**Self-driving toy car that turns into a robot**

**Who and why**
- For children from about four, and for parents who want a toy that works on switching on, with no remote and no steps to learn.
- A battery sports car drives about, rises into a robot and folds back by itself, without stopping. The change is what sells it.

**What it must do**
- Drive at 0.25 m/s or more on smooth indoor floors, in both forms.
- Get away from walls and furniture unaided.
- Change form in 4 s at most, and keep each form for at least 2 s.
- Show a face, chest, arms and legs as a robot, and hide them as a car.
- Play sound, and show a light to the front in both forms.

**Size and mass**
- Car: at most 240 x 125 x 70 mm, over everything.
- Robot: at least 160 mm tall.
- At most 400 g with cells.

**Supply**
- Three AA cells, 4.5 V. Cells measure up to 14.5 x 50.5 mm.

**Rough hands**
- A child may stop the change, or force body or arms, in any pose without harm to the toy.
- The rising chest pushes a hand with no more than 3 N.
- Jammed wheels must not overheat anything.

**Standards**
- EN 71-1 and EN 62115. The cells are shut in with a screw that stays with its door, and a reversed cell does no harm.

**Making it**
- 200,000 a year.
- We are a moulded-toy maker. Assembly is bench work with screwdrivers, glue and small presses.
- Nothing may need adjusting by feel or sorting to fit.

**Design reasoning**

**What has to move, and what drives it**

The toy must drive, change form, wait, change back and escape from walls on three AA cells. A second motor for the change would fit the 400 g limit, but it needs something to tell it where to stop in each form. I take one 130-size motor that always turns one way, and let the gears keep time. It gives about 1.2 mN m at 8,000 rpm.

For walls, a fixed driven axle would need a sensor and a reverse. Instead the two drive wheels sit in a round cage that turns freely under the gearbox, driven by an upright shaft through its middle. With a floor friction of 0.7 and about 2.9 N on the wheels as a car, they slip at 0.7 x 2.9 N x 10 mm = 20 mN m. The 9:20 crown stage then puts 9 mN m on the cage. Turning gripping wheels on the spot takes 0.7 x 2.9 N x 10.7 mm = 22 mN m, so the cage holds its heading while they roll. Once they slip against a wall, that grip is used up and the cage swings until it finds a way out.

The toy stands on this unit and the rear wheels. The front wheels hang 0.5 mm clear, and two small casters, 1.2 mm off the floor, catch the base if it rocks forward.

**A car that stands up with its nose level**

The base with the cells, tail and rear wheels stays down, because low weight keeps the robot upright. If the nose were fixed to a single lifting arm, the arm's 98.5° turn would point the front light at the ceiling. So the nose hangs on two links: a black spine under the roof, 110 mm between pivots, and the robot's torso and legs, 106 mm. This four-bar leaves the nose 4.4° from level.

Knees and a waist would add joints that need driving. Trunk, thighs and shins are one rigid moulding, which is the car's underside when folded. The head is screwed to the spine and lies face down under the bonnet flap. The roof rides on the spine and hangs behind the robot's back, with the flap's tip at 188 mm.

The doors become forearms. As the spine turns against the chest, a stud on it pushes a slider 9.2 mm, and the slider swings an arm bar by 76°. A second bar toes the door out by 11°, and the fist behind the wheel house comes into view. Elbow and shoulder each have 0.12 mm play over an 8 mm hub, so the door's rear end, 85 and 116 mm away, can sag by 0.12 / 8 x (85 + 116) = 3.0 mm. A tongue therefore leads each door home behind the tail's sill.

**Half a turn, then a rest**

The lift train is 9:33, three times 9:36 and 8:24, together 704:1. The last wheel has teeth on half its round and a locking rim on the other half. At 7,800 rpm it turns once in 5.4 s: 2.7 s of movement, then 2.7 s of rest. Each movement turns the crank by half a turn between its dead centres, so the body's weight cannot turn it back.

Chest and arms, about 60 g at 110 mm, load the spine with 65 mN m. Roof, head and legs bring that to about 0.1 N m. The 8.0 mm crank throw and 10.5 mm lever turn this into 0.08 N m at the crank, and I allow 0.17 with friction. The half-toothed wheel drives the crank 1:1, which makes six meshes. At 85% each the motor offers 1.2 mN m x 704 x 0.38 = 0.32 N m. Lifting takes about half of it, and the rest drives the wheels.

The travel train is 9:33, 15:20 and twice 9:20, or 24:1. With 20 mm wheels that gives 0.34 m/s.

**Where the clutch goes**

A clutch before the crank is useless near the dead centres: a hand on the chest would load rod and pins without ever slipping it. I put it between lever and spine, on the spine's own axis. A spring of 22 N presses a ridge with 45° flanks, 1 mm high, into a groove in the spine's hub. At the crest that is 24 N x 4.9 mm = 0.12 N m without friction, and I estimate 0.15 to 0.2 N m greased. It slips both ways, and the sizes set it without adjustment. The rod is 1.8 mm thick on 2.8 mm shanks, and that 1 mm of end play lets the lever ride out.

**Materials and moulds**

At 200,000 a year nearly every plastic piece is injection moulded. Panels and housings are ABS, with walls mostly of 1.4 to 1.5 mm, because it takes glue and tapping screws well. Gears, sliders, bars, crank and cage are acetal, which runs well on steel and on ABS. Tyres are TPE, moulded 2.5% under size and stretched on. The lift's heavier gears have full-radius tooth roots.

Pins and axles are cold-headed from C10C steel and knurled where they are pressed in. The two fixed gear shafts are hardened 23MnB4, since they carry the heaviest tooth loads on 2 mm. The gearbox splits lengthwise, so all its gears but the motor's pinion drop into one open half.

Motor, speaker, slide switch, LEDs, plugs and screws are bought.

**Cells and leads**

The cells lie side by side between the rear wheels. The largest, 14.5 x 50.5 mm, fit: the pitch is 14.7 mm, with 56 mm between contacts. At each plus end, shoulders 6.6 mm apart pass only the cell's pip, so a reversed cell makes no contact. A nylon washer keeps the screw in the battery door.

The motor sits behind a resettable fuse that holds 0.35 A and opens at 0.7 A. I expect a stall to draw 0.9 A even on tired cells. Supply, motor, lights and speaker each have a keyed plug on the board. The lamps' thin leads loop under the chest, run in a groove in the spine, and pass round its hub to the base.

**Putting it together**

The turntable is built first, then laid in the gearbox half with the greased gears; the lid with the motor closes it. Contacts, switch, speaker, board and gearbox go into the chassis, then lever, rod and base cover. The robot is built separately, lowered on and pinned. Plugs, tail, rear wheels and cells follow. There are 33 tapping screws in two lengths. For service, the cells come out through their door. The legs' pressed pins run through the base cover, so the gearbox under it is not meant to be reached.

**Check against the brief**

- Car size: met, about 212 x 109 x 60 mm. The mirrors set the width.
- Robot height: met, 188 mm.
- Mass: met by estimate, 330 g with cells.
- Speed: met as a car by calculation, 0.34 m/s. The robot is geared alike, but its weight lies nearer the rear axle: the drive wheels' grip and the margin against tipping back must be worked out. The casters' 1.2 mm clearance makes this a toy for smooth floors, not carpet.
- Change and rest: met by calculation, 2.7 s each; tired cells stretch the change.
- Face and limbs shown as a robot and hidden as a car: met, except from below, where torso, legs and fists can be seen; the buyer must still say if that will do.
- Light to the front in both forms: met, through the grille. Its LEDs point upward, so the brightness is to be tested.
- Sound: met, through a 27 mm speaker.
- Escape from walls: to be tested. Slipping the wheels asks about 20 / 24 / 0.52 = 1.6 mN m of the motor, above its running torque, so it slows. A long stay at a wall may open the fuse, so that must change (see jammed wheels).
- Push on a hand: met at the chest by estimate, 0.2 N m / 0.11 m = 1.8 N.
- Fingers near the spine's pivot: not met. At 20 mm from it the same torque presses with 0.2 / 0.02 = 10 N. Before release, roof, tail and base cover must be reshaped so that none of the gaps there can crush a finger. What has to be worked out is a shape that keeps each gap either under 5 mm or over 12 mm through the whole turn; the model doesn't have it.
- Forcing by hand: not shown yet, and the toy is still to be tested. With pessimistic friction the crank sees 0.32 N m while the clutch slips. That is 0.32 / 0.0056 = 57 N on a tooth of the output gear. When the motor drives against the hand, the losses in the meshes come on top: 0.32 / 0.85 / 0.0084 = 45 N in the 8:24 stage, and 0.32 / 0.85 / 0.85 / 3 / 0.009 = 16 N in the last 9:36 stage. At 4.2, 3.8 and 1.5 mm wide, these teeth would see about 60, 70 and 85 MPa at the root, close to acetal's yield or over it. They are therefore 4.9, 5.3 and 2.4 mm wide, which brings all three to 50 to 53 MPa, about four fifths of yield. That leaves out fatigue and heat, still to be worked out, and the 9-tooth pinion's sharp root corners, which must be rounded. The arms' studs and sliders need a sum too. A pocket in the gearbox's wall makes room for the wider gears. Their teeth are the first place I would look for wear.
- Jammed wheels: to be tested, with an electronic cut-off in place of the fuse. At 1.2 mN m the motor draws 2 W / 4.5 V = 0.44 A, more than this fuse is sure to hold, and at a wall it draws more still. A resettable fuse is sure to open only at about twice what it holds, so one that held at a wall could miss the 0.9 A of a stall. The cut-off must tell the two apart, and let the short surge at the start pass.
- EN 71-1 and EN 62115: captive screw and reversed-cell guard are met; the gaps near the spine's pivot are not; those at hips, shoulders and elbows must be worked out; drops, edges, heat and loudness are to be tested.
- Assembly without adjustment: met, with two traps. The output gear sits on an oblong of 4.6 x 3.9 mm on the crank, because on a square it would also fit a quarter turn out; half a turn makes no difference to it. But turned over, it would still go on, 2 x 36 = 72° out, so the bench needs a nest that sets its angle to the crank's arm. The four plugs are alike, so each one's name must be printed beside its socket, which isn't in the model yet.
- 200,000 a year: met with moulded and headed parts.

I accept two compromises. The tail stands back an extra 1.2 mm at the roof's shoulders and 0.7 mm at its rear edge, because the roof starts to open rearward. And if the toy is switched off halfway through a change, only friction in the gears holds the pose.

design.py (build123d, millimetres) builds the pieces and their assembly, and ends with product, the parts list, where each made piece names the folder of its shop programs. Its other words: bodies: what moves as one, the first standing still; joins: how the copies of a body hold; joints: a tree, each at 0 in the pose drawn; stops: copies that meet at the end of a range; loops: pins that close a linkage; couples: gears, screws, belts and cables; followers: pushed along until they touch; rolls: how it runs on the floor; springs: their two ends; cables: drawn only; order: each copy with the way it comes from, and how far; show: about six seconds of the product at work; along: threaded on before the wire is fixed; yearly: how many are made in a year; spec: the ratings, loads, sizes and flows of such a product; drives: what moves each axis. Part 1 of 3:

FILE: design.py
"""Self-transforming robot car: one motor drives a bump-and-go turntable and a crank that, with a rest in each form, raises the car into a robot.

X runs to the robot's left, Y to the rear, Z up. Pieces are drawn where they lie in the closed car; the torso and
its trim are drawn standing, and gears, wheels and pins round their own axes. Points of a linkage are complex
numbers: y + z j seen from the side, x + y j seen from above.
"""
import cmath
import math
from functools import cache
from typing import NamedTuple

from build123d import *


WALL = 1.5  # body panels
THIN = 1.4  # housings
DRAFT = 1
SEAM = 0.4  # between panels that part
SIDES = (1, -1)
CUT, ONLY, ASIDE = Mode.SUBTRACT, Mode.INTERSECT, Mode.PRIVATE

# Fastenings
SCREW_LENGTH, LONG_SCREW, PILOT, SCREW_HOLE, HEAD_ROOM, BOSS = 6.5, 9.5, 1.7, 2.4, 4.7, 4.6  # tapping screws ST2.2
SPIGOT, SPIGOT_SEAT, SPIGOT_HIGH = 3.8, 3.86, 1  # round a screw, to locate what it holds
PIN, PIN_TIGHT, PIN_FREE, SHANK, SHANK_FREE, PIN_HEAD, PIN_HEAD_HIGH = 2.5, 2.47, 2.62, 3.5, 3.62, 4.8, 0.8
# A pin's tip is pressed in up to the shoulder of its shank, which leaves the link under the head its play. Lengths of shank and tip:
LINK_PIN, HINGE_PIN, WHEEL_PIN, ELBOW_PIN, CHEST_PIN = (2.8, 3.6), (2.6, 6.4), (5.6, 5.9), (0, 11.5), 23.4
SHAFT, SHAFT_TIGHT, SHAFT_FIRM, SHAFT_SEAT, GEAR_BORE = 2, 1.96, 1.97, 2.04, 2.1  # pressed into acetal and into ABS, pushed in, running
LEAD_IN, LEAD_IN_DEEP = 0.2, 0.5  # at the mouth of a bore

# Road wheels
FRONT_AXLE, REAR_AXLE = -66 + 18j, 66 + 17.5j  # the front pair idles, and carries no more than the doors
TYRE_D, TYRE_WIDE, RIM_D, WHEEL_X = 35, 10, 27, 39
SPOKES, TREADS, STRETCH = 5, 24, 0.025  # tyres are moulded under size
ARCH_R, WHEEL_BOSS_X = 22.4, 42

# Lift: spine and legs are the two long links between base and chest
LIFT = 98.5  # the spine's turn from car to robot
SPINE_ROOT, SPINE_TOP = 45 + 42j, -65 + 35j
LEG_ROOT, LEG_TOP = 3.5 + 25j, -102 + 11j
LEVER, CRANK_X, ROD_X, ROD_WIDE, JOURNAL, OBLONG = 10.5, (29.9, 33.7), (34.2, 36), 6.6, 6.4, (4.6, 3.9)

# Clutch, greased: a spring presses the lever's sloping ridge into a groove across the spine's hub
HUB_X, HUB_R, HUB_FACE, LUG_R, LUG_DRAFT, TUBE_TAPER = 8.9, 5.5, 10.4, 7, 2, 0.8
HEEL_Y, HEEL_LONG, LUG_BACK = 55, 2.4, 48.4
RIDGE_ROOT, RIDGE_TIP, RIDGE_HIGH = 3, 1, 1
CLUTCH_SPRING, CLUTCH_SEAT_X = (0.8, 7, 14), 11.5  # wire, diameter and fitted length
GROOVE_FLOOR_X = HUB_X - RIDGE_HIGH
SPINE_PIN = (CLUTCH_SEAT_X + CLUTCH_SPRING[2] - GROOVE_FLOOR_X, 8)

# Arms: a stud on the spine pushes a slider, and that swings the arm bar; the guide bar toes the door out
SLIDER_STUD, STUD_D = -61 + 30.1j, 3
BAR_ROOT, BAR_END, BAR_STUD = 28 - 79j, 32.5 - 48j, 33.9 - 74.4j
GUIDE_ROOT, GUIDE_END = 21.5 - 73j, 26 - 43j
SHELF_Z, SLIDER_Z, BAR_Z = (23.2, 24.7), (24.9, 27.7), (27.9, 32.1)
SHOULDER_TOP, ELBOW_BOTTOM, FINGER = 36, 24.1, 1.7  # the bar's two hubs are 8 long; the fingers of the elbow's fork
ELBOW_TOP, GUIDE_FINGER = BAR_Z[1] + 0.05 + FINGER, BAR_Z[0] - 0.1
BAR_POST, GUIDE_POST, POST_PLAY, POST_TAPER = 4.4, 3, 0.12, 0.55
SLIDER_TAIL, FORK_WALL, FORK_Z, CHEST_LUG = (13.2, 16.6), 14.9, (26.9, 32.7), (16.8, 19.1)
DOOR_TONGUE = (5, 7.2)


class Gear(NamedTuple):
    teeth: int
    module: float
    shift: float = 0
    round_root: bool = False

    @property
    def radius(self):
        return self.teeth * self.module / 2


def cis(degrees):
    return cmath.rect(1, math.radians(degrees))


# Gear train, greased; its gears run on two shafts that stand still
# To the timing wheel 9:33, three times 9:36 and 8:24; to the drive wheels 9:33, 15:20 and twice 9:20
PINION, FIRST_WHEEL, WHEEL, SPUR = Gear(9, 0.5, 0.4), Gear(33, 0.5, -0.4), Gear(36, 0.5, -0.4, round_root=True), Gear(20, 0.5)
COARSE_PINION, COARSE_WHEEL, CROWN_PINION, CROWN = Gear(8, 0.7, 0.3, round_root=True), Gear(24, 0.7, -0.3, round_root=True), Gear(15, 0.5), Gear(20, 0.5)
SECTOR, SECTOR_TEETH, LOCK_R, LOCK_ARC, LOCK_PLAY = Gear(14, 0.8, round_root=True), 6, 5.3, 170, 0.1  # the timing wheel's teeth and rim; the output gear has the same pitch
MAIN_AXIS, LAY_LINE, MOTOR_LINE = 20 + 35.5j, -22, 7
LAY_AXIS = MAIN_AXIS + (PINION.radius + WHEEL.radius) * cis(LAY_LINE)  # of the crank too
MOTOR_AXIS = MAIN_AXIS + (PINION.radius + FIRST_WHEEL.radius) * cis(MOTOR_LINE)
CROWN_Y = MAIN_AXIS.real
TURN_Y = CROWN_Y - PINION.radius - PINION.shift * PINION.module - SPUR.radius  # the turntable lies 6 ahead of the car's centre of mass, so the rear wheels keep their grip
GEAR_WIDE, LAST_WIDE, PINION_WIDE, SPUR_WIDE, SPUR_HUB, COARSE_WIDE, SECTOR_WIDE, GEAR_GAP = 1.5, 2.4, 2.5, 2, 2.7, 5.3, 4.9, 0.1  # the lift's last three stages are wider, for the load at which the clutch slips
FIRST_GEAR_X, CLUSTER_X, TIMING_X = -8.1, (6.4, 9.2, 11.1), 13.9
CLUSTER_WIDE = TIMING_X - CLUSTER_X[1] - GEAR_GAP
CROWN_TOOTH, CROWN_DISC, CROWN_HUB = 1.05, 1.2, 3.2
CROWN_Z, CROWN_X = (MAIN_AXIS.imag - CROWN_PINION.radius - 0.65, PINION.radius + 0.85)  # where the teeth of the two crowns stand
MOTOR_D, MOTOR_FLATS, MOTOR_LONG, MOTOR_BOSS, MOTOR_SCREWS, MOTOR_TAGS = 20.4, 15.4, 25.1, 6.15, (-6.2, 6.2), (-7.4, 7.4)  # 130-size motor, tapped M2

# Gearbox, split at x = 0
TRAY_X, LID_X, TRAY_EAR, GEARBOX_FLOOR, EAR_Z = 23.6, -11.4, 2.5, 25.9, (22.9, 25.3)
TRAY_HALF, LID_HALF = (TRAY_X, LUG_R + 0.9, TRAY_X - THIN, TRAY_EAR), (LID_X, 3.9, -HUB_X - 0.2, -8.6)  # end wall, the lug's radius and inner face, the ears' end
POCKET, POCKET_R = 2.6, 7  # in the tray's end wall, for the timing wheel and the output gear
OUTPUT_X = TRAY_X - THIN + POCKET - GEAR_GAP - SECTOR_WIDE
GEARBOX_SCREWS = [(2.4 + 27.8j, 5 + 27.8j), (39.4 + 20.5j, 38.2 + 22.6j), (34.6 + 44.2j, 33.8 + 41.8j)]  # each screw, and where its ear meets the wall
MOUNT_SCREWS = [(s * x, y) for s in SIDES for x, y in ((18.2, 0.4), (14, 44.6))]
MAIN_SHAFT, LAY_SHAFT, CROWN_PIN = (-11.2, 28.2), (2.3, 27.6), (21.9, 32.2)  # from, to

# Turntable
DRIVE_D, DRIVE_RIM, DRIVE_X, DRIVE_WIDE, CAGE_D, CAGE_TOP, CAGE_BOTTOM = 20, 17, 8.2, 4, 35.6, 18.4, 2.4
DRIVE_Z = DRIVE_D / 2
NECK_D, NECK_Z, COLLAR_Z = 5.2, (16.6, GEARBOX_FLOOR), 18.9  # the neck turns in the gearbox, and the upright shaft in the neck
UPRIGHT_SHAFT, UPRIGHT_SHOULDERS = (14, 44.6), (NECK_Z[0] - GEAR_GAP, GEARBOX_FLOOR + 0.2)
DRIVE_AXLE, AXLE_SHOULDERS = (-DRIVE_X - DRIVE_WIDE, DRIVE_X + DRIVE_WIDE), (-CROWN_X - CROWN_HUB, CROWN_X)
CAGE_SCREWS, CAGE_SEAT = [(0, -12), (0, 12)], DRIVE_Z - 3
WASHER = (5.3, 10, 1)  # ISO 7089 M5

# Base
FLOOR, RIM_Z, COVER_TOP, TAIL_JOINT = 5, 9.8, 48.6, 30
FOOT_X = (29.4, 33)
HOOD = [(0, 0), (43, 0), (43, 39.4), (37.2, 46.4), (0, 46.4)]  # the block behind the shins; its shoulders lead the doors outward
COVER_BACK = [(45, 0), (44.5, 36.8), (36.4, 44.9), (36.2, 52)]
CASTER, CASTER_X, CASTER_D, FORK_R = -22.5 + 4.7j, 26, 7, 3.1  # 1.2 off the floor, so that the drive wheels always bear
COVER_SCREWS = [(s * x, y) for s in SIDES for x, y in ((21.5, -7), (37, 12))]
TAIL_SCREWS = [(s * x, y) for s in SIDES for x, y in ((33.2, 62), (32.5, 88))]
CELL_Y, CELL_Z, CELL_D, CELL_LONG = (57, 71.7, 86.4), 12.5, 14.3, 50.3  # AA
CELL_WAYS, CELL_SPRING, PIP_GAP, PIP_GUARD = (1, -1, 1), (0.45, 4.8), 6.6, 0.8  # the side of each cell's plus; wire and diameter; shoulders that only a pip passes
WELL_X, WELL_Y, WELL_TOP = 28.4, (49.5, 93.9), 20.2
HATCH_SCREW, HATCH_TABS = (32.8, 77), (54.5, 79)
STRIP, LEAF_X, LEAF_WIDE, LEAF_DROP, LEAF_R, LEAF_FOOT, LEAF_ROOT = 0.3, 28, 6, 11.7, 0.5, 5.9, 1.9  # the contacts
CONTACT_PEG, PEG_HOLE, PEG_PROUD, PEG_HEAD = 1.8, 1.9, 2.7, (3.2, 0.85)  # the pegs that hold them, as moulded and as staked
LEAF_PEG, PEG_PITCH, TAG_WIDE, TAG_HIGH, TAG_HOLE = 3.9, 10, 2.4, 3.6, 1
END_CONTACTS, TAG_X = [(1, CELL_Y[2]), (-1, CELL_Y[0])], LEAF_X - LEAF_FOOT - LEAF_R - STRIP / 2
BRIDGE_CONTACTS = [(1, sum(CELL_Y[:2]) / 2), (-1, sum(CELL_Y[1:]) / 2)]
CELL_PAIR = ((CELL_Y[0] - CELL_Y[1]) / 2, (CELL_Y[1] - CELL_Y[0]) / 2)  # the two leaves of a bridge contact
RETAINER = (1.8, 4.4, 0.5)  # the battery screw's washer: bore, diameter and thickness
SPEAKER, SPEAKER_D = (30.5, 32.6), 27
SWITCH, SWITCH_SIZE, SWITCH_TRAVEL, SWITCH_PITCH = (-33, 30), (6.8, 12.8, 6.6), 2.4, 4.7
BOARD, BOARD_SIZE, BOARD_HOLES, BOARD_THICK = (0, 80, 26.4), (36, 22), [(-15, 8), (15, 8)], 1.2  # on the cell well
SOCKETS, SOCKET_PITCH, PLUG_TOP = {"supply": (-10.5, -7), "motor": (-3.5, -7), "lights": (3.5, -7), "speaker": (10.5, -7)}, 2, 8  # JST PH
LEAD_GUIDES = [(s * x, 66) for s in SIDES for x in (22.6, 28.4)]

# Chest and panels
NOSE_BOTTOM, FLAP_X, BELT_X = 8.3, 11, 41.5
FILLER_CAP, MIRROR = (39, 29.5, 48.4), (43.8, -35, 43.4)
LEDS, LED_Z = [(-3.8, -104.9), (3.8, -104.9)], 15.5
LAMP_BAR, LEAD_GRIP = ((-106.9, -101.6), (LED_Z, LED_Z + 1.3)), (-14.8, -64.5)
GROOVE_X, GROOVE_Y, GROOVE = -4.4, (-53, 39), (1.2, 1.8)  # in the spine, for the lamps' leads: its width and depth
ROOF_SCREWS, SPINE_WEB, HEAD_SCREW, SKULL_SCREW = [(0, -6), (-13, 39.5), (13, 39.5)], 49.4, -57 + 30j, -76
BRACKET_X, BRACKET_SCREWS, BRACKET_PEG = 37.5, [-39 + 35.4j, -39.5 + 19.9j], -39 + 27.6j
BRACKET_PLATE = [(-42.6, 17.2, 2.4), (-36, 17.2, 2.4), (-36, 38, 2.4), (-42, 38, 2.4), (-42, ELBOW_TOP), (-50.5, ELBOW_TOP), (-45.6, 25.4), (-43.9, 22.3)]
FIST_X, FIST_SCREW, FIST_PEG = (30.4, 37), -71.6 + 16.2j, -60 + 12j
SILL_X, SILL_Y, SILL_Z, SILL_PEGS = 47, -21.6, 13.6, (-14, 14)
BELLY, BELLY_TILT, KNEE = 5 + 106j, 12, (19, 2.5, 66)
HIP_LUG = (9.3, 12.8)

# Body lines: ribs from nose to tail, each from the centre line over the shoulder to below the floor, as (x, y, z).
# The skin runs smoothly inside this net; the ribs at both ends lean over to close it.
RIBS = [
    [(0, -112.5, -4), (9, -112.5, -4), (18, -110, -5), (26, -107, -6), (32, -103.5, -7), (36, -101, -8), (39, -98.5, -8.5), (41, -96.5, -9), (43, -94, -10)],
    [(0, -111.5, 9), (9, -111.5, 9), (18, -109, 9), (26, -106, 9), (32, -102.5, 8), (37, -98.5, 6), (40, -96, 2), (42, -94, -3), (44, -92, -10)],
    [(0, -110.5, 20), (9, -110, 20), (18, -107.5, 19), (26, -104.5, 19), (33, -100.5, 19), (38, -96.5, 17), (41.5, -93, 11), (43.5, -91, 2), (45, -90, -10)],
    [(0, -109, 31), (9, -107.5, 29.5), (18, -105, 27), (26, -102, 27), (34, -98, 28), (40, -93, 27), (43.5, -89, 19), (45, -87, 7), (46, -86, -10)],
    [(0, -101, 33), (9, -100.5, 32.5), (18, -98, 30.5), (26, -95, 34), (34, -92, 36.5), (41, -88, 35), (44.5, -84, 25), (45.5, -82, 11), (46.5, -81, -10)],
    [(0, -88, 38), (9, -88, 37.5), (19, -87, 35), (27, -85, 38), (35, -83, 41.5), (41.5, -80, 39.5), (45.5, -78, 30), (46, -76, 14), (47, -75, -10)],
    [(0, -76, 41.5), (10, -76, 41), (20, -75, 39), (28, -74, 41), (36, -72, 44.5), (43, -70, 42.5), (46, -68, 33), (46.5, -67, 16), (47.5, -67, -10)],
    *[[(x, y, z) for x, z in rib] for y, rib in (
        (-60, [(0, 45), (10, 44.5), (20, 43.5), (29, 42.5), (37, 44.5), (44, 43), (46, 33), (46.5, 16), (47.5, -10)]),
        (-44, [(0, 50), (10, 49.5), (20, 48.5), (30, 46.5), (37, 44), (44, 42.5), (46, 33), (46.5, 16), (47.5, -10)]),
        (-24, [(0, 55.5), (10, 55), (21, 54.5), (31, 52.5), (37, 46), (44, 42.5), (46, 33), (46.5, 16), (47.5, -10)]),
        (-4, [(0, 58.5), (10, 58.5), (22, 57.5), (32, 56), (37.5, 47), (44, 42.5), (46, 33), (46.5, 16), (47.5, -10)]),
        (16, [(0, 59.5), (10, 59.5), (22, 58.5), (33, 56), (38, 48), (44, 42.5), (46, 33), (46.5, 16), (47.5, -10)]),
        (36, [(0, 58.5), (10, 58.5), (22, 57), (32, 54.5), (39, 49), (45, 42), (48, 33), (48.5, 16), (49.5, -10)]),
        (54, [(0, 55.5), (10, 55), (22, 53.5), (32, 51), (39.5, 47), (46, 41), (49, 33), (49.5, 16), (50.5, -10)]),
    )],
    [(0, 72, 50), (10, 72, 49.5), (21, 72, 48.5), (31, 71, 46.5), (39, 70, 44), (45.5, 69, 40), (49, 68, 32), (49.5, 67, 16), (50.5, 67, -10)],
    [(0, 87, 44), (10, 87, 43.5), (20, 86, 43), (29, 85, 41.5), (37, 84, 39), (43, 82, 35), (47, 80, 27), (48.5, 78, 13), (49.5, 77, -10)],
    [(0, 97, 38), (10, 97, 38), (19, 96, 37), (28, 95, 36), (34, 93, 34), (40, 90, 29), (44, 87, 21), (46.5, 85, 8), (48, 84, -10)],
    [(0, 99, 25), (10, 99, 25), (19, 99, 25), (27, 98.5, 24), (34, 96.5, 23), (39, 94, 19), (42.5, 91.5, 12), (44.5, 90, 2), (46, 89, -10)],
    [(0, 100, 10), (10, 100, 10), (19, 100, 10), (27, 99.5, 9), (33, 98, 8), (37, 96, 6), (40, 95, 2), (42, 94, -3), (44, 93, -10)],
    [(0, 101, -8), (10, 101, -8), (19, 100.5, -8), (26, 100, -8), (31, 99, -9), (35, 98, -9), (38, 97.5, -9), (40, 97, -10), (42, 96, -10)],
]
NOSE_RIBS, CABIN_RIBS, TAIL_RIBS = (0, 8), (0, 19), (10, 19)

# Outlines are corners (u, v), or (u, v, radius). Those of symmetric panels give the left half.
COWL_SEAM = [(0, -101), (4, -101, 30), (FLAP_X, -100, 2), (FLAP_X, -76.5), (29, -67, 22), (37.5, -54, 18), (38.2, -44, 10), (BELT_X, -33, 10)]
TAIL_SEAM = [(BELT_X, 19.5), (29.5, 29.5, 3), (29.5, 61.7, 3), (14, 63.5, 30), (0, 63.5)]
DOOR_PLAN = [(38.2, -58), (60, -58), (60, 37), (46, 37, 2), (43.5, 31, 12), (BELT_X, 20), (BELT_X, -33, 10), (38.2, -44, 10)]
NOSE_SEAM, NOSE_ARCH = [DOOR_PLAN[0], (60, -61), *DOOR_PLAN[2:]], FRONT_AXLE - 0.3  # the doors start to open forward, and the nose's edges stand clear of them
SHOULDER_ROOM, EDGE_ROOM = 1.2, 0.7  # the roof starts to open rearward, and the tail stands back from its shoulders and its rear edge
DOOR_SWEEP = [(0, 0), (0, 14), (4, 17.5, 4), (24, 19.5, 24), (37, 28, 10), (38, 60)]
WINDSCREEN = [(0, -70), (19, -69, 24), (33.5, -57.5, 14), (36.3, -47, 2), (27.5, -20.5, 3), (0, -19.5)]
COWL_LIP, COWL_TOP = [(0, -74.6), (10, -74, 30), (27.5, -66.4, 20), (33, -59.5), (29, -58), (18, -65.5), (0, -67)], 43.6  # the bonnet's raised edge before the windscreen
SIDE_WINDOW = [(40.2, -30, 0.6), (33.5, -20, 20), (30.5, -2, 50), (31, 22, 1.5), (40.4, 14, 1)]
SCOOP = [(20, 17, 1), (27, 19, 1), (27.5, 44, 2), (20, 46, 2)]
HEADLAMP = [(16.4, 25.4, 0.8), (38.4, 26, 1.4), (38.4, 33.8, 1.4), (22, 32.4, 1.2)]
GRILLE = [(0, 10.4), (7.4, 10.4, 1), (9.8, 24, 11), (6.5, 30.2, 4.5), (0, 30.2)]
INTAKES = [[(15, 17.2, 0.4), (36.5, 16.8, 0.6), (37.5, 19.2, 0.6), (16.5, 19.8, 0.6)], [(12.5, 12, 0.4), (33, 11.8, 2), (36.5, 14.8, 0.4), (14.5, 15.4, 0.6)]]
NOSE_LINES = [  # from the headlamp to the wheel arch; from the headlamp down into the upper intake's scoop; the lower intake's scoop
    [(38, 26.3), (50, 26.3), (50, 26.9), (38, 26.9)], [(16.6, 26), (10.6, 18.6), (10.8, 17.4), (16, 17.4), (17.4, 19.6), (12.2, 19.6), (17.3, 26)], [(9.8, 12.2), (13.4, 12.2), (15.2, 15.2), (10.6, 14.2)]]
LAMP_WASHER = [(24.4, 25), (25.3, 27.6), (29, 27.7), (29.9, 25), (29.4, 25), (28.6, 27.2), (25.7, 27.1), (24.9, 25)]
MESH_ROWS, MESH_PITCH, MESH_D = [(12.9, 14.2, 11), (14.4, 15.1, 11), (17.7, 16.4, 11), (19.1, 17.3, 11)], 1.8, 1.2  # z, first x and count
PILLAR_LINE = [(37.2, -42), (31.7, -28.6, 30), (29.2, -17, 30), (28.4, -2, 50), (28.9, 20)]
DOOR_LINE = [(19.3, 42), (18.7, 36, 20), (16.2, 30, 20), (12, 24.4, 20), (8.6, 21.2)]
BASE_PLAN = [(0, -15.3), (7, -15.3), (24, -10.6), (28, -4.3), (41.3, -4.3, 1), (41.3, 0.5), (46, 0.5), (46.5, 45.5), (38, 45.5), (38, 86.5), (44, 86.5), (39, 95, 12), (26, 98.6, 30), (0, 98.6)]

# Torso, standing: rows of z, half width (for the thigh, x from and to), y of the front, and the width and depth of the front's bevels
TRUNK = [(75.5, 10.5, 11.5, 1.5, 1), (80, 10.5, 7.5, 2, 2), (92, 18, 8.5, 5, 3), (100, 20.5, 9, 6, 4), (107, 22, 9.5, 6, 4), (114, 24.5, 10, 6, 4), (119, 28, 10.5, 5, 3), (124.8, 26, 11, 4, 2.5)]
THIGH = [(50.5, 13, 23, 10, 2, 1), (53, 10.5, 26, 6, 3, 3), (57, 9.5, 27.5, 2.5, 4, 4), (66, 9.5, 28.5, 2.5, 3, 4), (76, 9.5, 29, 2.5, 3.5, 5), (84, 9.7, 29.8, 2.5, 3.5, 6), (91, 10, 28.5, 2.5, 3.5, 6), (96, 11, 26, 7, 3, 5), (100, 12, 21, 13, 2, 2)]
TORSO_BACK = [(13, 50), (12.3, 66), (14, 76), (15.5, 84), (20, 100), (20, 112), (17, 124.8)]
SHIN = [(20.5, 31.2, -2.5, 2.6), (23.5, 31.2, 0, 4), (28, 31.2, 5, 3), (33, 31.2, 9.5, 3), (37, 32.2, 11.5, 3), (43, 31.6, 11.5, 3.2), (50, 30.4, 11, 3.2), (55, 26.5, 11.2, 3), (59, 26, 11.6, 2.2)]  # z, x, y, half depth
SHIN_GROOVE = [(31.5, 38), (31, 43), (29.8, 49.6), (28.2, 51.8)]
ARMOUR = [  # outline, from and to, draft and inset: the shoulder's and the flank's plates, the strap, the box under it, and the vent's hood
    ([(10, 124.4), (17, 118), (25, 119.5), (24.5, 124.4)], 12.5, 8.8, 18, 0), ([(16, 104.5), (20.6, 106.5), (23, 116), (15, 114)], 14.5, 8.4, 22, -0.8),
    ([(9.2, 124.2), (9.2, 119), (15.6, 110), (18.4, 113.4), (11.6, 124.2)], 12, 7.9, 8, 0), ([(17.2, 102.6), (20.2, 103.4), (21, 108), (17.8, 107.6)], 14, 7.9, 4, -0.4),
    ([(17.4, 114.6), (24.6, 115.6), (25.6, 118.8), (18.6, 117.4)], 14, 8.2, 4, -0.3)]
TORSO_VENTS = [  # outline and floor: under the hood, in the box, and the crease over the thigh's plate
    ([(18.8, 115.5), (23.6, 116.1), (24.1, 117.6), (19.3, 116.7)], 9), ([(18, 103.7), (19.6, 104.1), (20.1, 107.1), (18.5, 106.9)], 8.7), ([(12.6, 89.4), (25.8, 89.4), (25.8, 90), (12.6, 90)], 2.85)]
# Head, standing: rows of z, half width, y of the face, and the cheeks' width and depth
HEAD = [(69, 7, 26.5, 3, 3), (71, 7, 26, 3.5, 3.5), (73.5, 8.4, 24.2, 5.5, 5), (77, 9.3, 23.2, 6, 5), (82, 9.6, 22.4, 6, 5), (87, 9, 23, 5.5, 5), (90.5, 6.8, 25.5, 4, 4), (92.3, 3.8, 30, 2, 1.6)]
HEAD_BACK = 33
MASK = [(0, 72), (1.8, 72), (3.3, 76.5), (2, 79.4), (4.4, 80.9), (7.6, 79.9), (10.2, 81.5), (10.2, 88.4), (7.8, 88.4), (6, 85.6), (3, 86.2), (0, 86.8)]
MASK_CREST, MASK_WING = [(0, 80.2), (2, 80.2), (3.6, 82.4), (2.4, 85.8), (0, 85.8)], [(7.4, 80.5), (9.2, 81.6), (9.2, 87.9), (8, 87.9), (6, 84.4)]


# ---------------------------------------------------------------- Features

def spot(axis, u, v, w):
    """The point (u, v) of a section across an axis, at w along it."""
    return Vector(*{"x": (w, u, v), "y": (u, w, v), "z": (u, v, w)}[axis])


def angle(z):
    return math.degrees(cmath.phase(z))


def pair(z):
    return (z.real, z.imag) if isinstance(z, complex) else tuple(z[:2])


def flip(outline, side=-1):
    return [(side * u, *rest) for u, *rest in outline]


def both(half):
    """A symmetric outline from its half, which runs from the centre line back to it."""
    half = [p for p in half if p[0]]
    return half + flip(half)[::-1]


def rectangle(u0, u1, v0, v1, r=0):
    return [(u0, v0, r), (u1, v0, r), (u1, v1, r), (u0, v1, r)]


def centred_on(at, wide, long):
    return rectangle(at[0] - wide / 2, at[0] + wide / 2, at[1] - long / 2, at[1] + long / 2)


def around(*circles):
    """The outline stretched round circles (centre, radius), given anticlockwise."""
    normals = [angle(b - a) - math.degrees(math.acos((r - s) / abs(b - a))) for (a, r), (b, s) in zip(circles, circles[1:] + circles[:1])]
    outline = []
    for (centre, r), start, end in zip(circles, normals[-1:] + normals, normals):
        sweep = (end - start) % 360
        count = math.ceil(sweep / 120) if r else 1
        outline += [(*pair(centre + r / math.cos(math.radians(sweep / count / 2)) * cis(start + sweep * (k + 0.5) / count)), r) for k in range(count)]
    return outline


def stroke(line, wide=0.6):
    """The outline of a groove along a line that runs mainly along its second coordinate."""
    return line + [(u + wide, *rest) for u, *rest in line[::-1]]


def contour(outline, axis, level, inset=0):
    """An outline as a wire across an axis, drawn in by inset."""
    points = [complex(*p[:2]) for p in outline]
    hand = math.copysign(1, sum((a.conjugate() * b).imag for a, b in zip(points, points[1:] + points[:1])))
    corners = []
    for k, p in enumerate(points):
        a, b = (d / abs(d) for d in (p - points[k - 1], points[(k + 1) % len(points)] - p))
        bend = cmath.phase(b / a)
        p += inset * hand * 1j * (a + b) / abs(a + b) / math.cos(bend / 2)
        r = max(outline[k][2] - inset * hand * math.copysign(1, bend), 0.15) if len(outline[k]) > 2 and outline[k][2] and abs(bend) > 1e-6 else 0
        run = r * math.tan(abs(bend) / 2)
        crown = p + (b - a) / abs(b - a) * r * (1 / math.cos(bend / 2) - 1) if r else p
        corners.append([spot(axis, *pair(q), level) for q in (p - a * run, crown, p + b * run)])
    edges = []
    for (start, crown, end), (following, _, _) in zip(corners, corners[1:] + corners[:1]):
        if (end - start).length > 1e-6:
            edges.append(Edge.make_three_point_arc(start, crown, end))
        if (following - end).length > 1e-6:
            edges.append(Edge.make_line(end, following))
    return Wire(edges)


class Slab(BasePartObject):
    """An outline extruded along an axis from start to end, narrowing by the draft on the way."""

    def __init__(self, outline, start, end, axis="z", draft=0, inset=0, mode=Mode.ADD):
        first = contour(outline, axis, start, inset)
        if draft:
            solid = Solid.make_loft([first, contour(outline, axis, end, inset + abs(end - start) * math.tan(math.radians(draft)))], ruled=True)
        else:
            solid = Solid.extrude(Face(first), spot(axis, 0, 0, end - start))
        super().__init__(solid, mode=mode)


class Round(BasePartObject):
    """Round bosses or holes along an axis from start to end, narrowing by the draft on the way."""

    def __init__(self, places, d, start, end, axis="z", draft=0, mode=Mode.ADD):
        long, solids = abs(end - start), []
        for at in places if isinstance(places, list) else [places]:
            foot = Plane(spot(axis, *pair(at), start), z_dir=spot(axis, 0, 0, end - start))
            solids.append(Solid.make_cone(d / 2, d / 2 - long * math.tan(math.radians(draft)), long, foot) if draft else Solid.make_cylinder(d / 2, long, foot))
        super().__init__(Part(solids), mode=mode)


class Pilot(Round):
    """Cored holes for tapping screws."""

    def __init__(self, places, start, end, axis="z"):
        super().__init__(places, PILOT + 0.1, start, end, axis, 0.7, CUT)


class Bore(BasePartObject):
    """Holes along an axis from their mouth, which has a lead-in, to their end."""

    def __init__(self, places, d, mouth, end, axis="z", draft=0):
        lead_in = Round(places, d + 2 * LEAD_IN, mouth, mouth + math.copysign(1.2 * LEAD_IN_DEEP, end - mouth), axis, math.degrees(math.atan(LEAD_IN / LEAD_IN_DEEP)), ASIDE)
        super().__init__(Round(places, d, mouth, end, axis, draft, ASIDE) + lead_in, mode=CUT)


class Cheek(BasePartObject):
    """A plate across X that is thickest at the mould's parting, which lies at level along the pull."""

    def __init__(self, outline, x0, x1, level, pull="z", reach=30, mode=Mode.ADD):
        lean = reach * math.tan(math.radians(0.6))
        x0, x1 = sorted((x0, x1))
        section = [(x0, level), (x0 + lean, level - reach), (x1 - lean, level - reach), (x1, level), (x1 - lean, level + reach), (x0 + lean, level + reach)]
        super().__init__(Slab(outline, x0 - 1, x1 + 1, "x", mode=ASIDE) & Slab(section, -150, 150, "y" if pull == "z" else "z", mode=ASIDE), mode=mode)


class Turned(BasePartObject):
    """A profile of (radius, z) revolved about Z."""

    def __init__(self, profile, mode=Mode.ADD):
        super().__init__(Solid.revolve(Face(contour(profile, "y", 0)), 360, Axis.Z), mode=mode)


def armour(rows, back, sunk=0, smooth=False):
    """A bevelled body lofted through level sections (z, x0, x1, front, bevel's width, bevel's depth), open to the back."""
    wires = []
    for z, x0, x1, front, wide, deep in rows:
        lean, r = (back - front - deep) * math.tan(math.radians(2)), min(wide, deep) * (1.2 if smooth else 0.7)
        section = [(x0 - lean, back), (x0, front + deep, r), (x0 + wide, front, r), (x1 - wide, front, r), (x1, front + deep, r), (x1 + lean, back)]
        wires.append(contour([(x, y + sunk * (y == back) * 1.5, *rest) for x, y, *rest in section], "z", z, sunk))
    return Solid.make_loft(wires, ruled=not smooth)


def centred(rows):
    return [(z, -half, half, *rest) for z, half, *rest in rows]


def faired(points, t):
    """The point at t on the cubic B-spline of a row of points; it starts and ends on them."""
    row = [points[0] * 2 - points[1], *points, points[-1] * 2 - points[-2]]
    k = min(max(int(t), 0), len(points) - 2)
    s = t - k
    weights = ((1 - s) ** 3, 3 * s ** 3 - 6 * s * s + 4, -3 * s ** 3 + 3 * s * s + 3 * s + 1, s ** 3)
    return sum((p * (w / 6) for p, w in zip(row[k:k + 4], weights)), Vector())


@cache
def faired_rib(v):
    half = [faired([Vector(rib[j]) for rib in RIBS], v) for j in range(len(RIBS[0]))]
    return [Vector(-p.X, p.Y, p.Z) for p in half[:0:-1]] + half


@cache
def skin_rib(v):
    """Points and outward normals along the skin's rib at station v."""
    out = []
    for k in range(2 * len(faired_rib(v)) - 1):
        across = faired(faired_rib(v), k / 2 + 0.01) - faired(faired_rib(v), k / 2 - 0.01)
        along = faired(faired_rib(v + 0.01), k / 2) - faired(faired_rib(v - 0.01), k / 2)
        out.append((faired(faired_rib(v), k / 2), across.cross(along).normalized()))
    return out


@cache
def hull(depth, ribs):
    """The solid car between two stations, its skin sunk by depth."""
    (first, last), wires = ribs, []
    for k in range(2 * first, 2 * last + 1):
        points = [p - n * depth for p, n in skin_rib(k / 2)]
        points = [Vector(p.X, p.Y, -10) if i in (0, len(points) - 1) else p for i, p in enumerate(points)]
        if k in (0, 2 * len(RIBS) - 2):  # the closing ribs lie under the floor
            foot = skin_rib(k / 2)[0][0]
            points = [Vector(p.X * (1 - depth / abs(foot.X)), p.Y + (-depth if k else depth), -10 + 0.3 * abs(p.Y - foot.Y)) for p, _ in skin_rib(k / 2)]
        elif k in (2 * first, 2 * last):
            points = [Vector(p.X, skin_rib(k / 2)[0][0].Y, p.Z) for p in points]
        wires.append(Wire([Edge.make_spline(points, parameters=list(range(len(points)))), Edge.make_line(points[-1], points[0])]))
    return Solid.make_loft(wires)


# ---------------------------------------------------------------- Linkages

def meet(a, reach_a, b, reach_b):
    """Where two links from a and b meet, to the left of the line from a to b."""
    span = abs(b - a)
    along = (reach_a ** 2 - reach_b ** 2 + span ** 2) / (2 * span)
    return a + (b - a) / span * complex(along, math.sqrt(reach_a ** 2 - along ** 2))


def across(x, at, side=1, turn=0):
    """A place on an axis along X; the piece's Z points to that side, and its X lies at the angle turn."""
    return Plane(spot("x", *pair(at), x), x_dir=spot("x", *pair(cis(turn)), 0), z_dir=(side, 0, 0)).location


def pitched(about, degrees, to=None):
    """A turn about X round a point of the side view, which may move to another."""
    return Pos(0, *pair(about if to is None else to)) * Rot(degrees, 0, 0) * Pos(0, *pair(-about))


def swung(side, about, degrees, to=None):
    """The like about Z, for the left (1) or right (-1) arm."""
    to = about if to is None else to
    return Pos(side * to.real, to.imag) * Rot(0, 0, side * degrees) * Pos(-side * about.real, -about.imag)


def linkage(lift):
    """Where the links stand when the spine has turned so far from the car: (places, angles and travels)."""
    top = SPINE_ROOT + (SPINE_TOP - SPINE_ROOT) * cis(-lift)
    hip = meet(LEG_ROOT, abs(LEG_TOP - LEG_ROOT), top, abs(LEG_TOP - SPINE_TOP))
    pitch, legs = angle((hip - top) / (LEG_TOP - SPINE_TOP)), angle((hip - LEG_ROOT) / (LEG_TOP - LEG_ROOT))
    slide = ((SLIDER_STUD - SPINE_TOP) * (cis(-lift - pitch) - 1)).real
    lever = BAR_STUD - BAR_ROOT
    bar = math.degrees(math.asin((lever.imag + slide) / abs(lever))) - angle(lever)
    elbow = BAR_ROOT + (BAR_END - BAR_ROOT) * cis(bar)
    guided = meet(GUIDE_ROOT, abs(GUIDE_END - GUIDE_ROOT), elbow, abs(GUIDE_END - BAR_END))
    guide, toe = angle((guided - GUIDE_ROOT) / (GUIDE_END - GUIDE_ROOT)), angle((guided - elbow) / (GUIDE_END - BAR_END))
    chest = pitched(SPINE_TOP, pitch, top)
    places = {"spine": pitched(SPINE_ROOT, -lift), "chest": chest, "slider": chest * Pos(0, slide, 0)}
    for s in SIDES:
        places |= {("bar", s): chest * swung(s, BAR_ROOT, bar), ("guide", s): chest * swung(s, GUIDE_ROOT, guide), ("arm", s): chest * swung(s, BAR_END, toe, elbow)}
    return places, {"hip": hip, "pitch": pitch, "legs": legs, "slide": slide, "bar": bar, "guide": guide, "toe": toe}


PLACE, ROBOT = linkage(LIFT)
HIP = ROBOT["hip"]
# Car and robot are the crank's two dead centres, half a turn apart; the timing wheel locks it in each for 2.7 s.
CRANK_THROW, ROD_OFFSET = (LEVER * part(math.radians(LIFT / 2)) for part in (math.sin, math.cos))
ROD_LONG = math.sqrt(abs(LAY_AXIS - SPINE_ROOT) ** 2 - ROD_OFFSET ** 2)
CRANK_ANGLE = angle((LAY_AXIS - SPINE_ROOT) / complex(ROD_LONG, ROD_OFFSET))
CRANK_PIN = LAY_AXIS + CRANK_THROW * cis(CRANK_ANGLE)
LEVER_UP = CRANK_PIN - ROD_LONG * cis(CRANK_ANGLE)
LEVER_ANGLE = angle(LEVER_UP - SPINE_ROOT)


# ---------------------------------------------------------------- Body panels

def roof_plan():
    return both(COWL_SEAM + TAIL_SEAM)


def nose_openings():
    """Grille, intakes and headlamps, pierced from the front."""
    pierced = [(both(GRILLE), -102.6), *((flip(slot, s), -92) for slot in INTAKES for s in SIDES), *((flip(HEADLAMP, s), -85.5) for s in SIDES)]
    return [Slab(outline, -130, end, "y", mode=ASIDE) for outline, end in pierced]


def arch(axle, r, bottom=0):
    """A wheel arch, seen from the side."""
    return around((axle, r), (complex(axle.real - r - 0.3, bottom), 0), (complex(axle.real + r + 0.3, bottom), 0))


@cache
def make_nose():
    """Bumper, bonnet and front wings: the robot's chest. The arm bars swing on its posts."""
    with BuildPart() as nose:
        add(hull(0, NOSE_RIBS))
        Slab(rectangle(-60, 60, -120, -50), NOSE_BOTTOM, 60, mode=ONLY)
        add(hull(WALL, NOSE_RIBS), mode=CUT)
        Slab(roof_plan(), 25, 60, inset=-SEAM / 2, mode=CUT)
        for s in SIDES:
            Slab(arch(NOSE_ARCH, ARCH_R + SEAM), s * 39.5, s * 60, "x", mode=CUT)
            Slab(flip(NOSE_SEAM, s), 0, 60, inset=-SEAM, mode=CUT)
            Slab(flip(rectangle(30, 45, -53, -40), s), 0, 60, mode=CUT)
        add(nose_openings(), mode=CUT)
        add(Part([Slab(flip(line, s), -125, -86, "y", mode=ASIDE).solid() for line in NOSE_LINES for s in SIDES]) - hull(0.35, NOSE_RIBS), mode=CUT)
        with BuildPart() as posts:
            for s in SIDES:
                bar, guide = flip([pair(BAR_ROOT), pair(GUIDE_ROOT)], s)
                for at, d, tip, collar in ((bar, BAR_POST, SHELF_Z[1], SHOULDER_TOP + 0.1), (guide, GUIDE_POST, SHELF_Z[0], BAR_Z[1] + 0.1)):
                    Round(at, d - 2 * (BAR_Z[0] - tip) * math.tan(math.radians(POST_TAPER)), tip, collar, draft=-POST_TAPER)
                    Round(at, d + 0.9, collar, 45, draft=-DRAFT)
                Pilot(bar, SHELF_Z[1], 36.5)
            add(hull(WALL / 2, NOSE_RIBS), mode=ONLY)
            Slab(roof_plan(), 35, 60, inset=-SEAM, mode=CUT)
    return nose.part


@cache
def make_lens():
    """Left headlamp lens, smoked, cemented flush in the nose."""
    with BuildPart() as lens:
        Slab(HEADLAMP, -115, -80, "y", inset=0.07)
        add(hull(-0.2, NOSE_RIBS), mode=ONLY)
        add(hull(WALL - 0.2, NOSE_RIBS), mode=CUT)
        add(Slab(LAMP_WASHER, -115, -80, "y", mode=ASIDE) - hull(0.15, NOSE_RIBS), mode=CUT)
    return lens.part


@cache
def make_right_lens():
    return mirror(make_lens(), Plane.YZ)


def grille_face(z):
    return -113.6 + 0.18 * z


def grille_layer(start, end):
    """The layer between two depths behind the grille's leaning face."""
    return Slab([(grille_face(z) + depth, z) for depth, z in ((start, 0), (end, 0), (end, 40), (start, 40))], -15, 15, "x", mode=ASIDE)


@cache
def make_grille_frame():
    """The horseshoe round the grille."""
    with BuildPart() as frame:
        Slab(both(GRILLE), -115, -100, "y", inset=0.05)
        add(grille_layer(0, 2.9), mode=ONLY)
        Slab(both(GRILLE), -115, -100, "y", inset=2, mode=CUT)
    return frame.part


@cache
def make_grille():
    """The pale, dimpled window in the horseshoe, lit from behind."""
    with BuildPart() as grille:
        Slab(both(GRILLE), -115, -100, "y", inset=2.05)
        add(grille_layer(0.8, 2.3), mode=ONLY)
        cells = [(1.9 * (column - 2 + row % 2 / 2), 13.9 + 1.55 * row) for row in range(9) for column in range(5 - row % 2)]
        add(Round(cells, 1.2, -115, -100, "y", mode=ASIDE) & grille_layer(0, 1.1), mode=CUT)
    return grille.part


@cache
def make_roof():
    """Bonnet flap, windscreen, roof and engine cover in one; it hangs behind the robot's back, and its flap stands behind the head."""
    with BuildPart() as roof:
        add(hull(0, CABIN_RIBS))
        Slab(roof_plan(), 25, 70, inset=SEAM / 2, mode=ONLY)
        Slab([(-31, 60.7), (-14, 62.8, 30), (14, 62.8, 30), (31, 60.7), (31, 70), (-31, 70)], 25, 70, mode=CUT)
        for s in SIDES:
            add(Slab(flip(SCOOP, s), 45, 70, mode=ASIDE) & Slab([(26, 45), (26.5, 62), (33, 62), (47, 53), (47, 45)], -30, 30, "x", mode=ASIDE) & hull(-1.1, CABIN_RIBS))
        add(Slab(both(COWL_LIP), 39.5, COWL_TOP, draft=25, mode=ASIDE) & hull(-1.1, CABIN_RIBS))
        add(hull(WALL, CABIN_RIBS), mode=CUT)
        bars = [(-19 - 63.5j, -1 - 67j), (3 - 67.2j, 21 - 62.5j), *((s * 32 - 19.5j, s * 42 - 23j) for s in SIDES)]  # the wipers, and the frames of the quarter lights
        sunk = [both(WINDSCREEN), *(flip(panel, s) for s in SIDES for panel in (SIDE_WINDOW, stroke(PILLAR_LINE), [(21, 11), (25.8, 17), (26.2, 25.5), (21, 25.5)]))]
        sunk += [rectangle(x - 1.1, x + 1.1, 27, 34, 1) for x in (-14, -8.5, -3, 3, 8.5, 14)]
        seams = Slab(rectangle(-0.3, 0.3, -17.5, 22), 20, 70, mode=ASIDE) + [Slab(rectangle(-18, 18, y - 0.35, y + 0.35), 20, 70, mode=ASIDE) for y in (10, 22)]
        panels = Part([seams.solid(), *(Slab(panel, 20, 70, mode=ASIDE).solid() for panel in sunk)])
        add(panels - [Slab(around((a, 0.45), (b, 0.45)), 20, 70, mode=ASIDE) for a, b in bars] - hull(0.5, CABIN_RIBS), mode=CUT)
        add(Round(ROOF_SCREWS, BOSS - 0.3, SPINE_WEB + WALL, 62, draft=-DRAFT, mode=ASIDE) & hull(WALL / 2, CABIN_RIBS))
        Pilot(ROOF_SCREWS, SPINE_WEB + WALL, SPINE_WEB + 5.4 + WALL)
    return roof.part


def door_side():
    return [(FRONT_AXLE.real, 11), (0, 11), *DOOR_SWEEP[1:], (FRONT_AXLE.real, 60)]


def wheel_house_room():
    room = Slab(arch(FRONT_AXLE, 18.3, -4), WHEEL_X - 0.6, 52, "x", draft=-1.5, mode=ASIDE).solid()
    return room.fillet(1.2, room.faces().sort_by(Axis.X)[0].edges().filter_by(lambda edge: edge.center().Z > 0))

@cache
def make_door():
    """Left door with its wheel house: the robot's forearm."""
    with BuildPart() as door:
        add(hull(0, CABIN_RIBS))
        Slab([(-40, 40.4), (-28, 40.4), (-32, 45.6, 1), (-38, 45.6, 1)], 38, MIRROR[0], "x", DRAFT)  # the mirror's seat
        Slab(DOOR_PLAN, 0, 60, inset=SEAM / 2, mode=ONLY)
        Slab(door_side(), 30, 60, "x", inset=SEAM, mode=ONLY)
        add(Slab(arch(FRONT_AXLE, ARCH_R), 40, 60, "x", DRAFT, mode=ASIDE) & hull(-1.6, CABIN_RIBS))  # the arch's lip
        Slab(around((9 + 33.5j, 1.3), (3 + 33.8j, 0.9)), 44, 46.9, "x", draft=12)  # handle
        Slab(rectangle(-43, -0.5, 11.6, 15.6), 45, SILL_X, "x")  # seat of the sill
        add(hull(WALL, CABIN_RIBS), mode=CUT)
        grooves = [Slab(groove, 43, 50, "x", mode=ASIDE).solid() for groove in (
            [(-41.2, 17), (-40.5, 17), (-41, 30, 40), (-41.6, 39.5), (-42.3, 39.5), (-41.7, 30, 40)],
            [(6, 19.5), (24, 21.3, 22), (35, 28.5, 8), (35, 35), (32.5, 37), (31.5, 27.5, 9), (21, 22.8, 30)])]
        add(Part(grooves) + Slab(stroke(DOOR_LINE, 0.7), 43, 50, "x", mode=ASIDE) - hull(0.45, CABIN_RIBS), mode=CUT)
        house = Slab(arch(FRONT_AXLE, 19.7, -2), FIST_X[1], 45.5, "x", draft=-1.5, mode=ASIDE).solid()
        add(house.fillet(2.6, house.faces().sort_by(Axis.X)[0].edges().filter_by(lambda edge: edge.center().Z > 0)))  # wheel house
        add(wheel_house_room(), mode=CUT)
        Slab([(-100, -5), (-40, -5), (-40, 8.5), (-100, 8.5)], 52, 30, "x", draft=-0.6, mode=CUT)
        Slab([(44, -87.2), (47.4, -87.2), (46.2, -91.4), (45, -91.5), (45, -88.7), (44, -88.1)], 16, 21)  # the tab that lies on the nose
        for z, end in ((20.9, 22), (27.2, 30), (33.6, 28)):  # stiffening ribs
            add(Slab([(41.8, -35), (48, -35), (48, end), (45.5, end), (41.8, end - 16)], z - 2, z + 2, mode=ASIDE) & Slab(rectangle(-40, 40, z - 0.7, z + 0.7), 48, 40, "x", DRAFT, mode=ASIDE) & hull(WALL / 3, CABIN_RIBS))
        for rib in (around((-14 + 13.4j, 0.8), (3 + 19.6j, 0.8)), rectangle(-3.2, -1.8, 12.2, 33.6)):  # braces behind the sill's end
            add(Slab(rib, 48, 41.8, "x", DRAFT, mode=ASIDE) & hull(WALL / 3, CABIN_RIBS))
        tongue = [(41.4, 21.4), (41.4, 14.4), (42.5, 14.4), (44.6, 17.6), (44.6, 18), (45.5, 18), (45.5, 21.4)]  # it slides down inside the tail's sill and draws the door home
        add(Slab(tongue, 0, 20, "y", mode=ASIDE) & Slab(rectangle(*DOOR_TONGUE, 10, 25), 45.5, 41, "x", 0.6, mode=ASIDE))
        Round(FRONT_AXLE, 6, FIST_X[1], WHEEL_BOSS_X, "x", DRAFT)
        Round(FRONT_AXLE, 4.8, FIST_X[1], 35.6, "x")
        add(Round([*BRACKET_SCREWS, BRACKET_PEG], BOSS, 46, BRACKET_X + WALL, "x", DRAFT, ASIDE) & hull(WALL / 3, CABIN_RIBS))
        Pilot([*BRACKET_SCREWS, BRACKET_PEG], BRACKET_X + WALL, 44.5, "x")
        Bore(FRONT_AXLE, PIN_TIGHT, WHEEL_BOSS_X, 30, "x")
        Round([FIST_SCREW, FIST_PEG], SCREW_HOLE, 30, 40, "x", mode=CUT)
        Round([MIRROR[1:], *((SILL_Y + y, SILL_Z) for y in SILL_PEGS)], 2, 39, 50, "x", mode=CUT)
    return door.part


@cache
def make_right_door():
    return mirror(make_door(), Plane.YZ)


@cache
def make_sill():
    """The black strip under a door."""
    with BuildPart() as sill:
        Slab([(-21.3, -3), (21.3, -3), (21.3, 1.2), (20, 3), (-20, 3), (-21.3, 1.2)], 0, 1.3, "x")
        Slab(rectangle(-21.3, 21.3, -3, -0.2), 1.3, 2.4, "x", draft=25)
        Round([(y, 0) for y in SILL_PEGS], 1.94, 0, -2, "x")
    return sill.part


@cache
def make_mirror():
    with BuildPart() as wing_mirror:
        for way in SIDES:
            Slab([(0.6, 0.6, 1.2), (11, 0.8, 1.6), (9.6, 5.4, 2.2), (1.4, 5.6, 2.4)], 0, way * 1.9, "y", draft=24)
        Slab([(0, -1.8), (2.6, -1.8, 1), (6.4, 1.5), (3, 3.2), (0, 1.8)], -1.8, 1.8, "y")
        Round((0, 0), 1.94, 0, -1.8, "x")
    return wing_mirror.part


def tail_openings(more=0):
    """What the roof, the doors and the wheels leave open in the tail."""
    cuts = [Slab([(x, y + (SHOULDER_ROOM if y < SPINE_ROOT.real else EDGE_ROOM), *r) for x, y, *r in roof_plan()], 25, 70, inset=-SEAM / 2, mode=ASIDE)]
    for s in SIDES:
        cuts.append(Slab(flip([(36, -10), (60, -10), *DOOR_PLAN[2:6], (36, 20)], s), 0, 60, inset=-SEAM / 2 - more, mode=ASIDE) & Slab(door_side(), s * 30, s * 60, "x", inset=-more, mode=ASIDE))
        cuts.append(Slab(arch(REAR_AXLE, 19.5 + more), s * (41.5 - more), s * 70, "x", mode=ASIDE))
    return cuts


CAP_PLANE = Plane((0, 0, 0), x_dir=(1, 0, -1), z_dir=(1, 0, 1))


@cache
def make_tail():
    """Rear wings and deck, with the rear half of the sills."""
    x, y, z = FILLER_CAP
    with BuildPart() as tail:
        add(hull(0, TAIL_RIBS))
        Slab(rectangle(-60, 60, 0.5, 110), RIM_Z, 70, draft=0.6, mode=ONLY)
        for s in SIDES:
            Slab(flip([(45, RIM_Z), (49.6, RIM_Z), (49.5, 12), (48.2, 13), (48.2, 14), (45, 14)], s), 0.5, 45, "y")  # sill
            add(Solid.make_cone(6.6, 4, 2, Plane((s * (x - 1.2), y, z - 1.2), z_dir=(s, 0, 1))))  # the cap's seat
        add(hull(WALL, TAIL_RIBS), mode=CUT)
        add(tail_openings(), mode=CUT)
        seams = Slab(both([(0, 67), (24, 65, 3), (27, 86, 4), (0, 88)]), 30, 70, mode=ASIDE) - Slab(both([(0, 67), (24, 65, 3), (27, 86, 4), (0, 88)]), 30, 70, inset=0.7, mode=ASIDE)
        add(seams - hull(0.4, TAIL_RIBS), mode=CUT)  # round the rear wing
        add(Round(TAIL_SCREWS, BOSS - 0.4, TAIL_JOINT, 55, draft=-0.7, mode=ASIDE) & hull(WALL / 2, TAIL_RIBS))
        for at in TAIL_SCREWS:
            Pilot(at, TAIL_JOINT, 43 if at[1] < 70 else 35.6)
        Round([(s * x, y) for s in SIDES], 2, 44, 55, mode=CUT)
    return tail.part


@cache
def make_filler_cap():
    with BuildPart() as cap:
        with BuildPart(mode=ASIDE) as button:
            Turned([(0, 0), (3.9, 0), (3.7, 0.5), (2.9, 1.3), (2.3, 1.3), (1.8, 0.9), (1.3, 0.9), (0.8, 1.3), (0, 1.3)])
        add(CAP_PLANE.location * Pos(0, 0, 0.31) * button.part)
        add(Round((0, 0), 1.94, -2.6, 3, mode=ASIDE) - CAP_PLANE.location * Round((0, 0), 12, 0.6, 6, mode=ASIDE))
    return cap.part


# ---------------------------------------------------------------- Robot

def behind_torso(ahead=0):
    return Slab([(13 - ahead, 46), *((y - ahead, z) for y, z in TORSO_BACK), (17 - ahead, 135), (40, 135), (40, 46)], -40, 40, "x", mode=ASIDE)


def belly_plane(depth=0):
    """The leaning front of the belly; its Z points forward."""
    return Plane(spot("x", *pair(BELLY), 0), x_dir=(1, 0, 0), z_dir=spot("x", *pair(cis(180 - BELLY_TILT)), 0)).offset(-depth)


def torso_body(sunk=0):
    """Trunk, belly, loin plate and thighs as solids; sunk, they are the room inside."""
    trunk = centred(TRUNK)
    thigh = THIGH
    if sunk:
        trunk = [(79, *trunk[1][1:3], 10.5, 2, 1.5), (82, -11.5, 11.5, 7.7, 2.5, 2), *trunk[2:-1], (trunk[-1][0] + sunk / 10, *trunk[-1][1:])]
        thigh = [(52.4, 12, 24, 9.5, 2.5, 1.5), (54.4, *THIGH[1][1:]), (58, *THIGH[2][1:]), *THIGH[3:6], (90.4, *THIGH[6][1:]), (95, *THIGH[7][1:]), (98, 12, 22, 12, 2.5, 2)]
    solids = [armour(trunk, 22, sunk), *(armour([(z, *sorted((s * a, s * b)), *rest) for z, a, b, *rest in thigh], 22, sunk) for s in SIDES)]
    belly = Round((0, BELLY.imag), 34 - 2 * sunk, 13 + sunk, 0, "y", 14, mode=ASIDE) - belly_plane(sunk).location * Round((0, 0), 60, 0, 20, mode=ASIDE)
    return [*solids, belly, Slab(rectangle(-7, 7, 75.2, 95.4), 16 + sunk, 3 + sunk, "y", 5, sunk, mode=ASIDE)]


def shin(side):
    """The grooved strip from the knee, widest along the parting, and the serrated foot."""
    (inner, outer), half = FOOT_X, (FOOT_X[1] - FOOT_X[0]) / 2
    wires = [contour(flip([(x - half, y), (x - half + 0.3, y - deep), (x + half - 0.3, y - deep), (x + half, y), (x + half - 0.3, y + deep), (x - half + 0.3, y + deep)], side), "z", z) for z, x, y, deep in SHIN]
    with BuildPart(mode=ASIDE) as strip:
        add(Solid.make_loft(wires, ruled=True))
        Slab(flip(stroke(SHIN_GROOVE, 1.2), side), 5, 9.2, "y", mode=CUT)
        Slab(around((LEG_ROOT, 2.9), (-1.2 + 21.9j, 0)), side * inner, side * outer, "x")
        for k in range(6):
            y, z = pair(-4.6 + 23.6j + k * (2.1 + 2.1j))
            Slab([(y, z - 0.9), (y + 3, z - 1.1), (y + 3, z + 0.5), (y, z + 0.4)], side * (inner + 0.35), side * (outer - 0.35), "x")
        Bore(LEG_ROOT, PIN_TIGHT, side * outer, side * inner, "x")
    return strip.part


def torso_trim(side):
    """One side's armour plates, the knee's ribbed barrel, and the thigh's rivets."""
    axis = complex(7.5, KNEE[2])
    with BuildPart(mode=ASIDE) as trim:
        Slab(around((axis, 3.2), (complex(16, KNEE[2] - 3.5), 0), (complex(16, KNEE[2] + 3.5), 0)), 0, side * 35, "x")
        Slab(flip([(7.9, 16), (8.3, 4, 1), (29.9, 4, 1), (30.3, 16)], side), 55, 75, mode=ONLY)
        for y, z in (pair(axis - 3.2 * cis(turn)) for turn in (-32, 0, 32)):
            Slab(flip(rectangle(8.9, 29.3, z - 0.4, z + 0.4), side), y + 1, y - 0.35, "y", 5)
        for plate, back, front, draft, inset in ARMOUR:
            Slab(flip(plate, side), back, front, "y", draft, inset)
        Round([(side * x, z) for x in (16, 22.5) for z in (76.8, 84)], 1.6, 2.6, 2.1, "y", 30)
    return trim.part


@cache
def make_torso():
    """Trunk, thighs and shins in one: the front link of the lift, and the car's underside."""
    with BuildPart() as torso:
        add(torso_body())
        add(belly_plane().location * Turned([(0, -0.5), (4.4, -0.5), (3.7, 2), (2.2, 2.7), (0, 2.8)], mode=ASIDE))  # navel
        Slab(rectangle(-8.6, 8.6, 117, 124.6), 12, 8.4, "y", 8)  # breast plate
        add([torso_trim(s) for s in SIDES])
        add(behind_torso(), mode=CUT)
        add(torso_body(THIN), mode=CUT)
        Slab(rectangle(-0.3, 0.3, 74, 88), 2, 3.4, "y", mode=CUT)
        add([Slab(flip(vent, s), 0, floor, "y", mode=ASIDE) for vent, floor in TORSO_VENTS for s in SIDES], mode=CUT)
        add([shin(s) - room for s, room in zip(SIDES, torso_body(THIN)[1:3])])
        for s in SIDES:
            Cheek(around((HIP, 2.8), (11.5 + 123.5j, 0), (11.3 + 118j, 0), (18.2 + 124j, 0)), s * HIP_LUG[0], s * HIP_LUG[1], 12, "y")
        Round([(s * KNEE[0], KNEE[2] - 2) for s in SIDES], 2.5, 0, 6, "y", mode=CUT)
        Bore(HIP, PIN_FREE, HIP_LUG[1], 0, "x")
        Round(HIP, PIN_TIGHT, -CHEST_PIN / 2, 0, "x", mode=CUT)  # the pin stops on the floor of this hole
    return torso.part


@cache
def make_belly_disc():
    with BuildPart() as disc:
        Turned([(4.35, 0), (11.4, 0), (11, 1.8), (8.6, 1.8), (8, 1.1), (4.35, 1.1)])
        for turn in (90, 30, 150, -30, -150, -90):
            wide = 4.6 if turn == 90 else 2.9
            Slab([pair(p * cis(turn)) for p in (10 - wide * 1j, 14.6 - (wide - 0.4) * 1j, 14.6 + (wide - 0.4) * 1j, 10 + wide * 1j)], 0, 1.7, draft=8)
        Slab([(-2.6, -14), (-1.8, -17.4), (1.8, -17.4), (2.6, -14)], 0, 1.2)
        Slab(rectangle(-0.25, 0.25, -18, -14.7), 0.95, 2, mode=CUT)
        for s in SIDES:
            Slab(flip(rectangle(4.6, 8.6, -0.5, 0.5), s), 1, 1.5)
    return disc.part


@cache
def make_knee_plate():
    with BuildPart() as plate:
        Slab(both([(0, -10), (3, -10), (7.6, 0.5), (4.4, 8.8), (0, 8.8)]), 0, -1, "y")
        Slab(both([(0, -10), (3, -10), (7.6, 0.5), (4.4, 8.8), (0, 8.8)]), -1, -2.2, "y", 55)
        Slab(rectangle(-1.3, 1.3, 2.5, 10), 1, -3, "y", mode=CUT)
        Round((0, -2), 2.44, 0, 2, "y")
    return plate.part


@cache
def skull(sunk=0):
    rows = centred(HEAD)
    if sunk > 0:
        rows = [(rows[0][0] + 1.2 * sunk, *rows[0][1:]), (71 + sunk / 2, *rows[1][1:]), *rows[2:-2], (90.5 - sunk * 0.6, *rows[-2][1:]), (92.3 - sunk, -4.4, 4.4, 29, 2.4, 2)]
    return armour(rows, HEAD_BACK + 3, sunk, smooth=True)
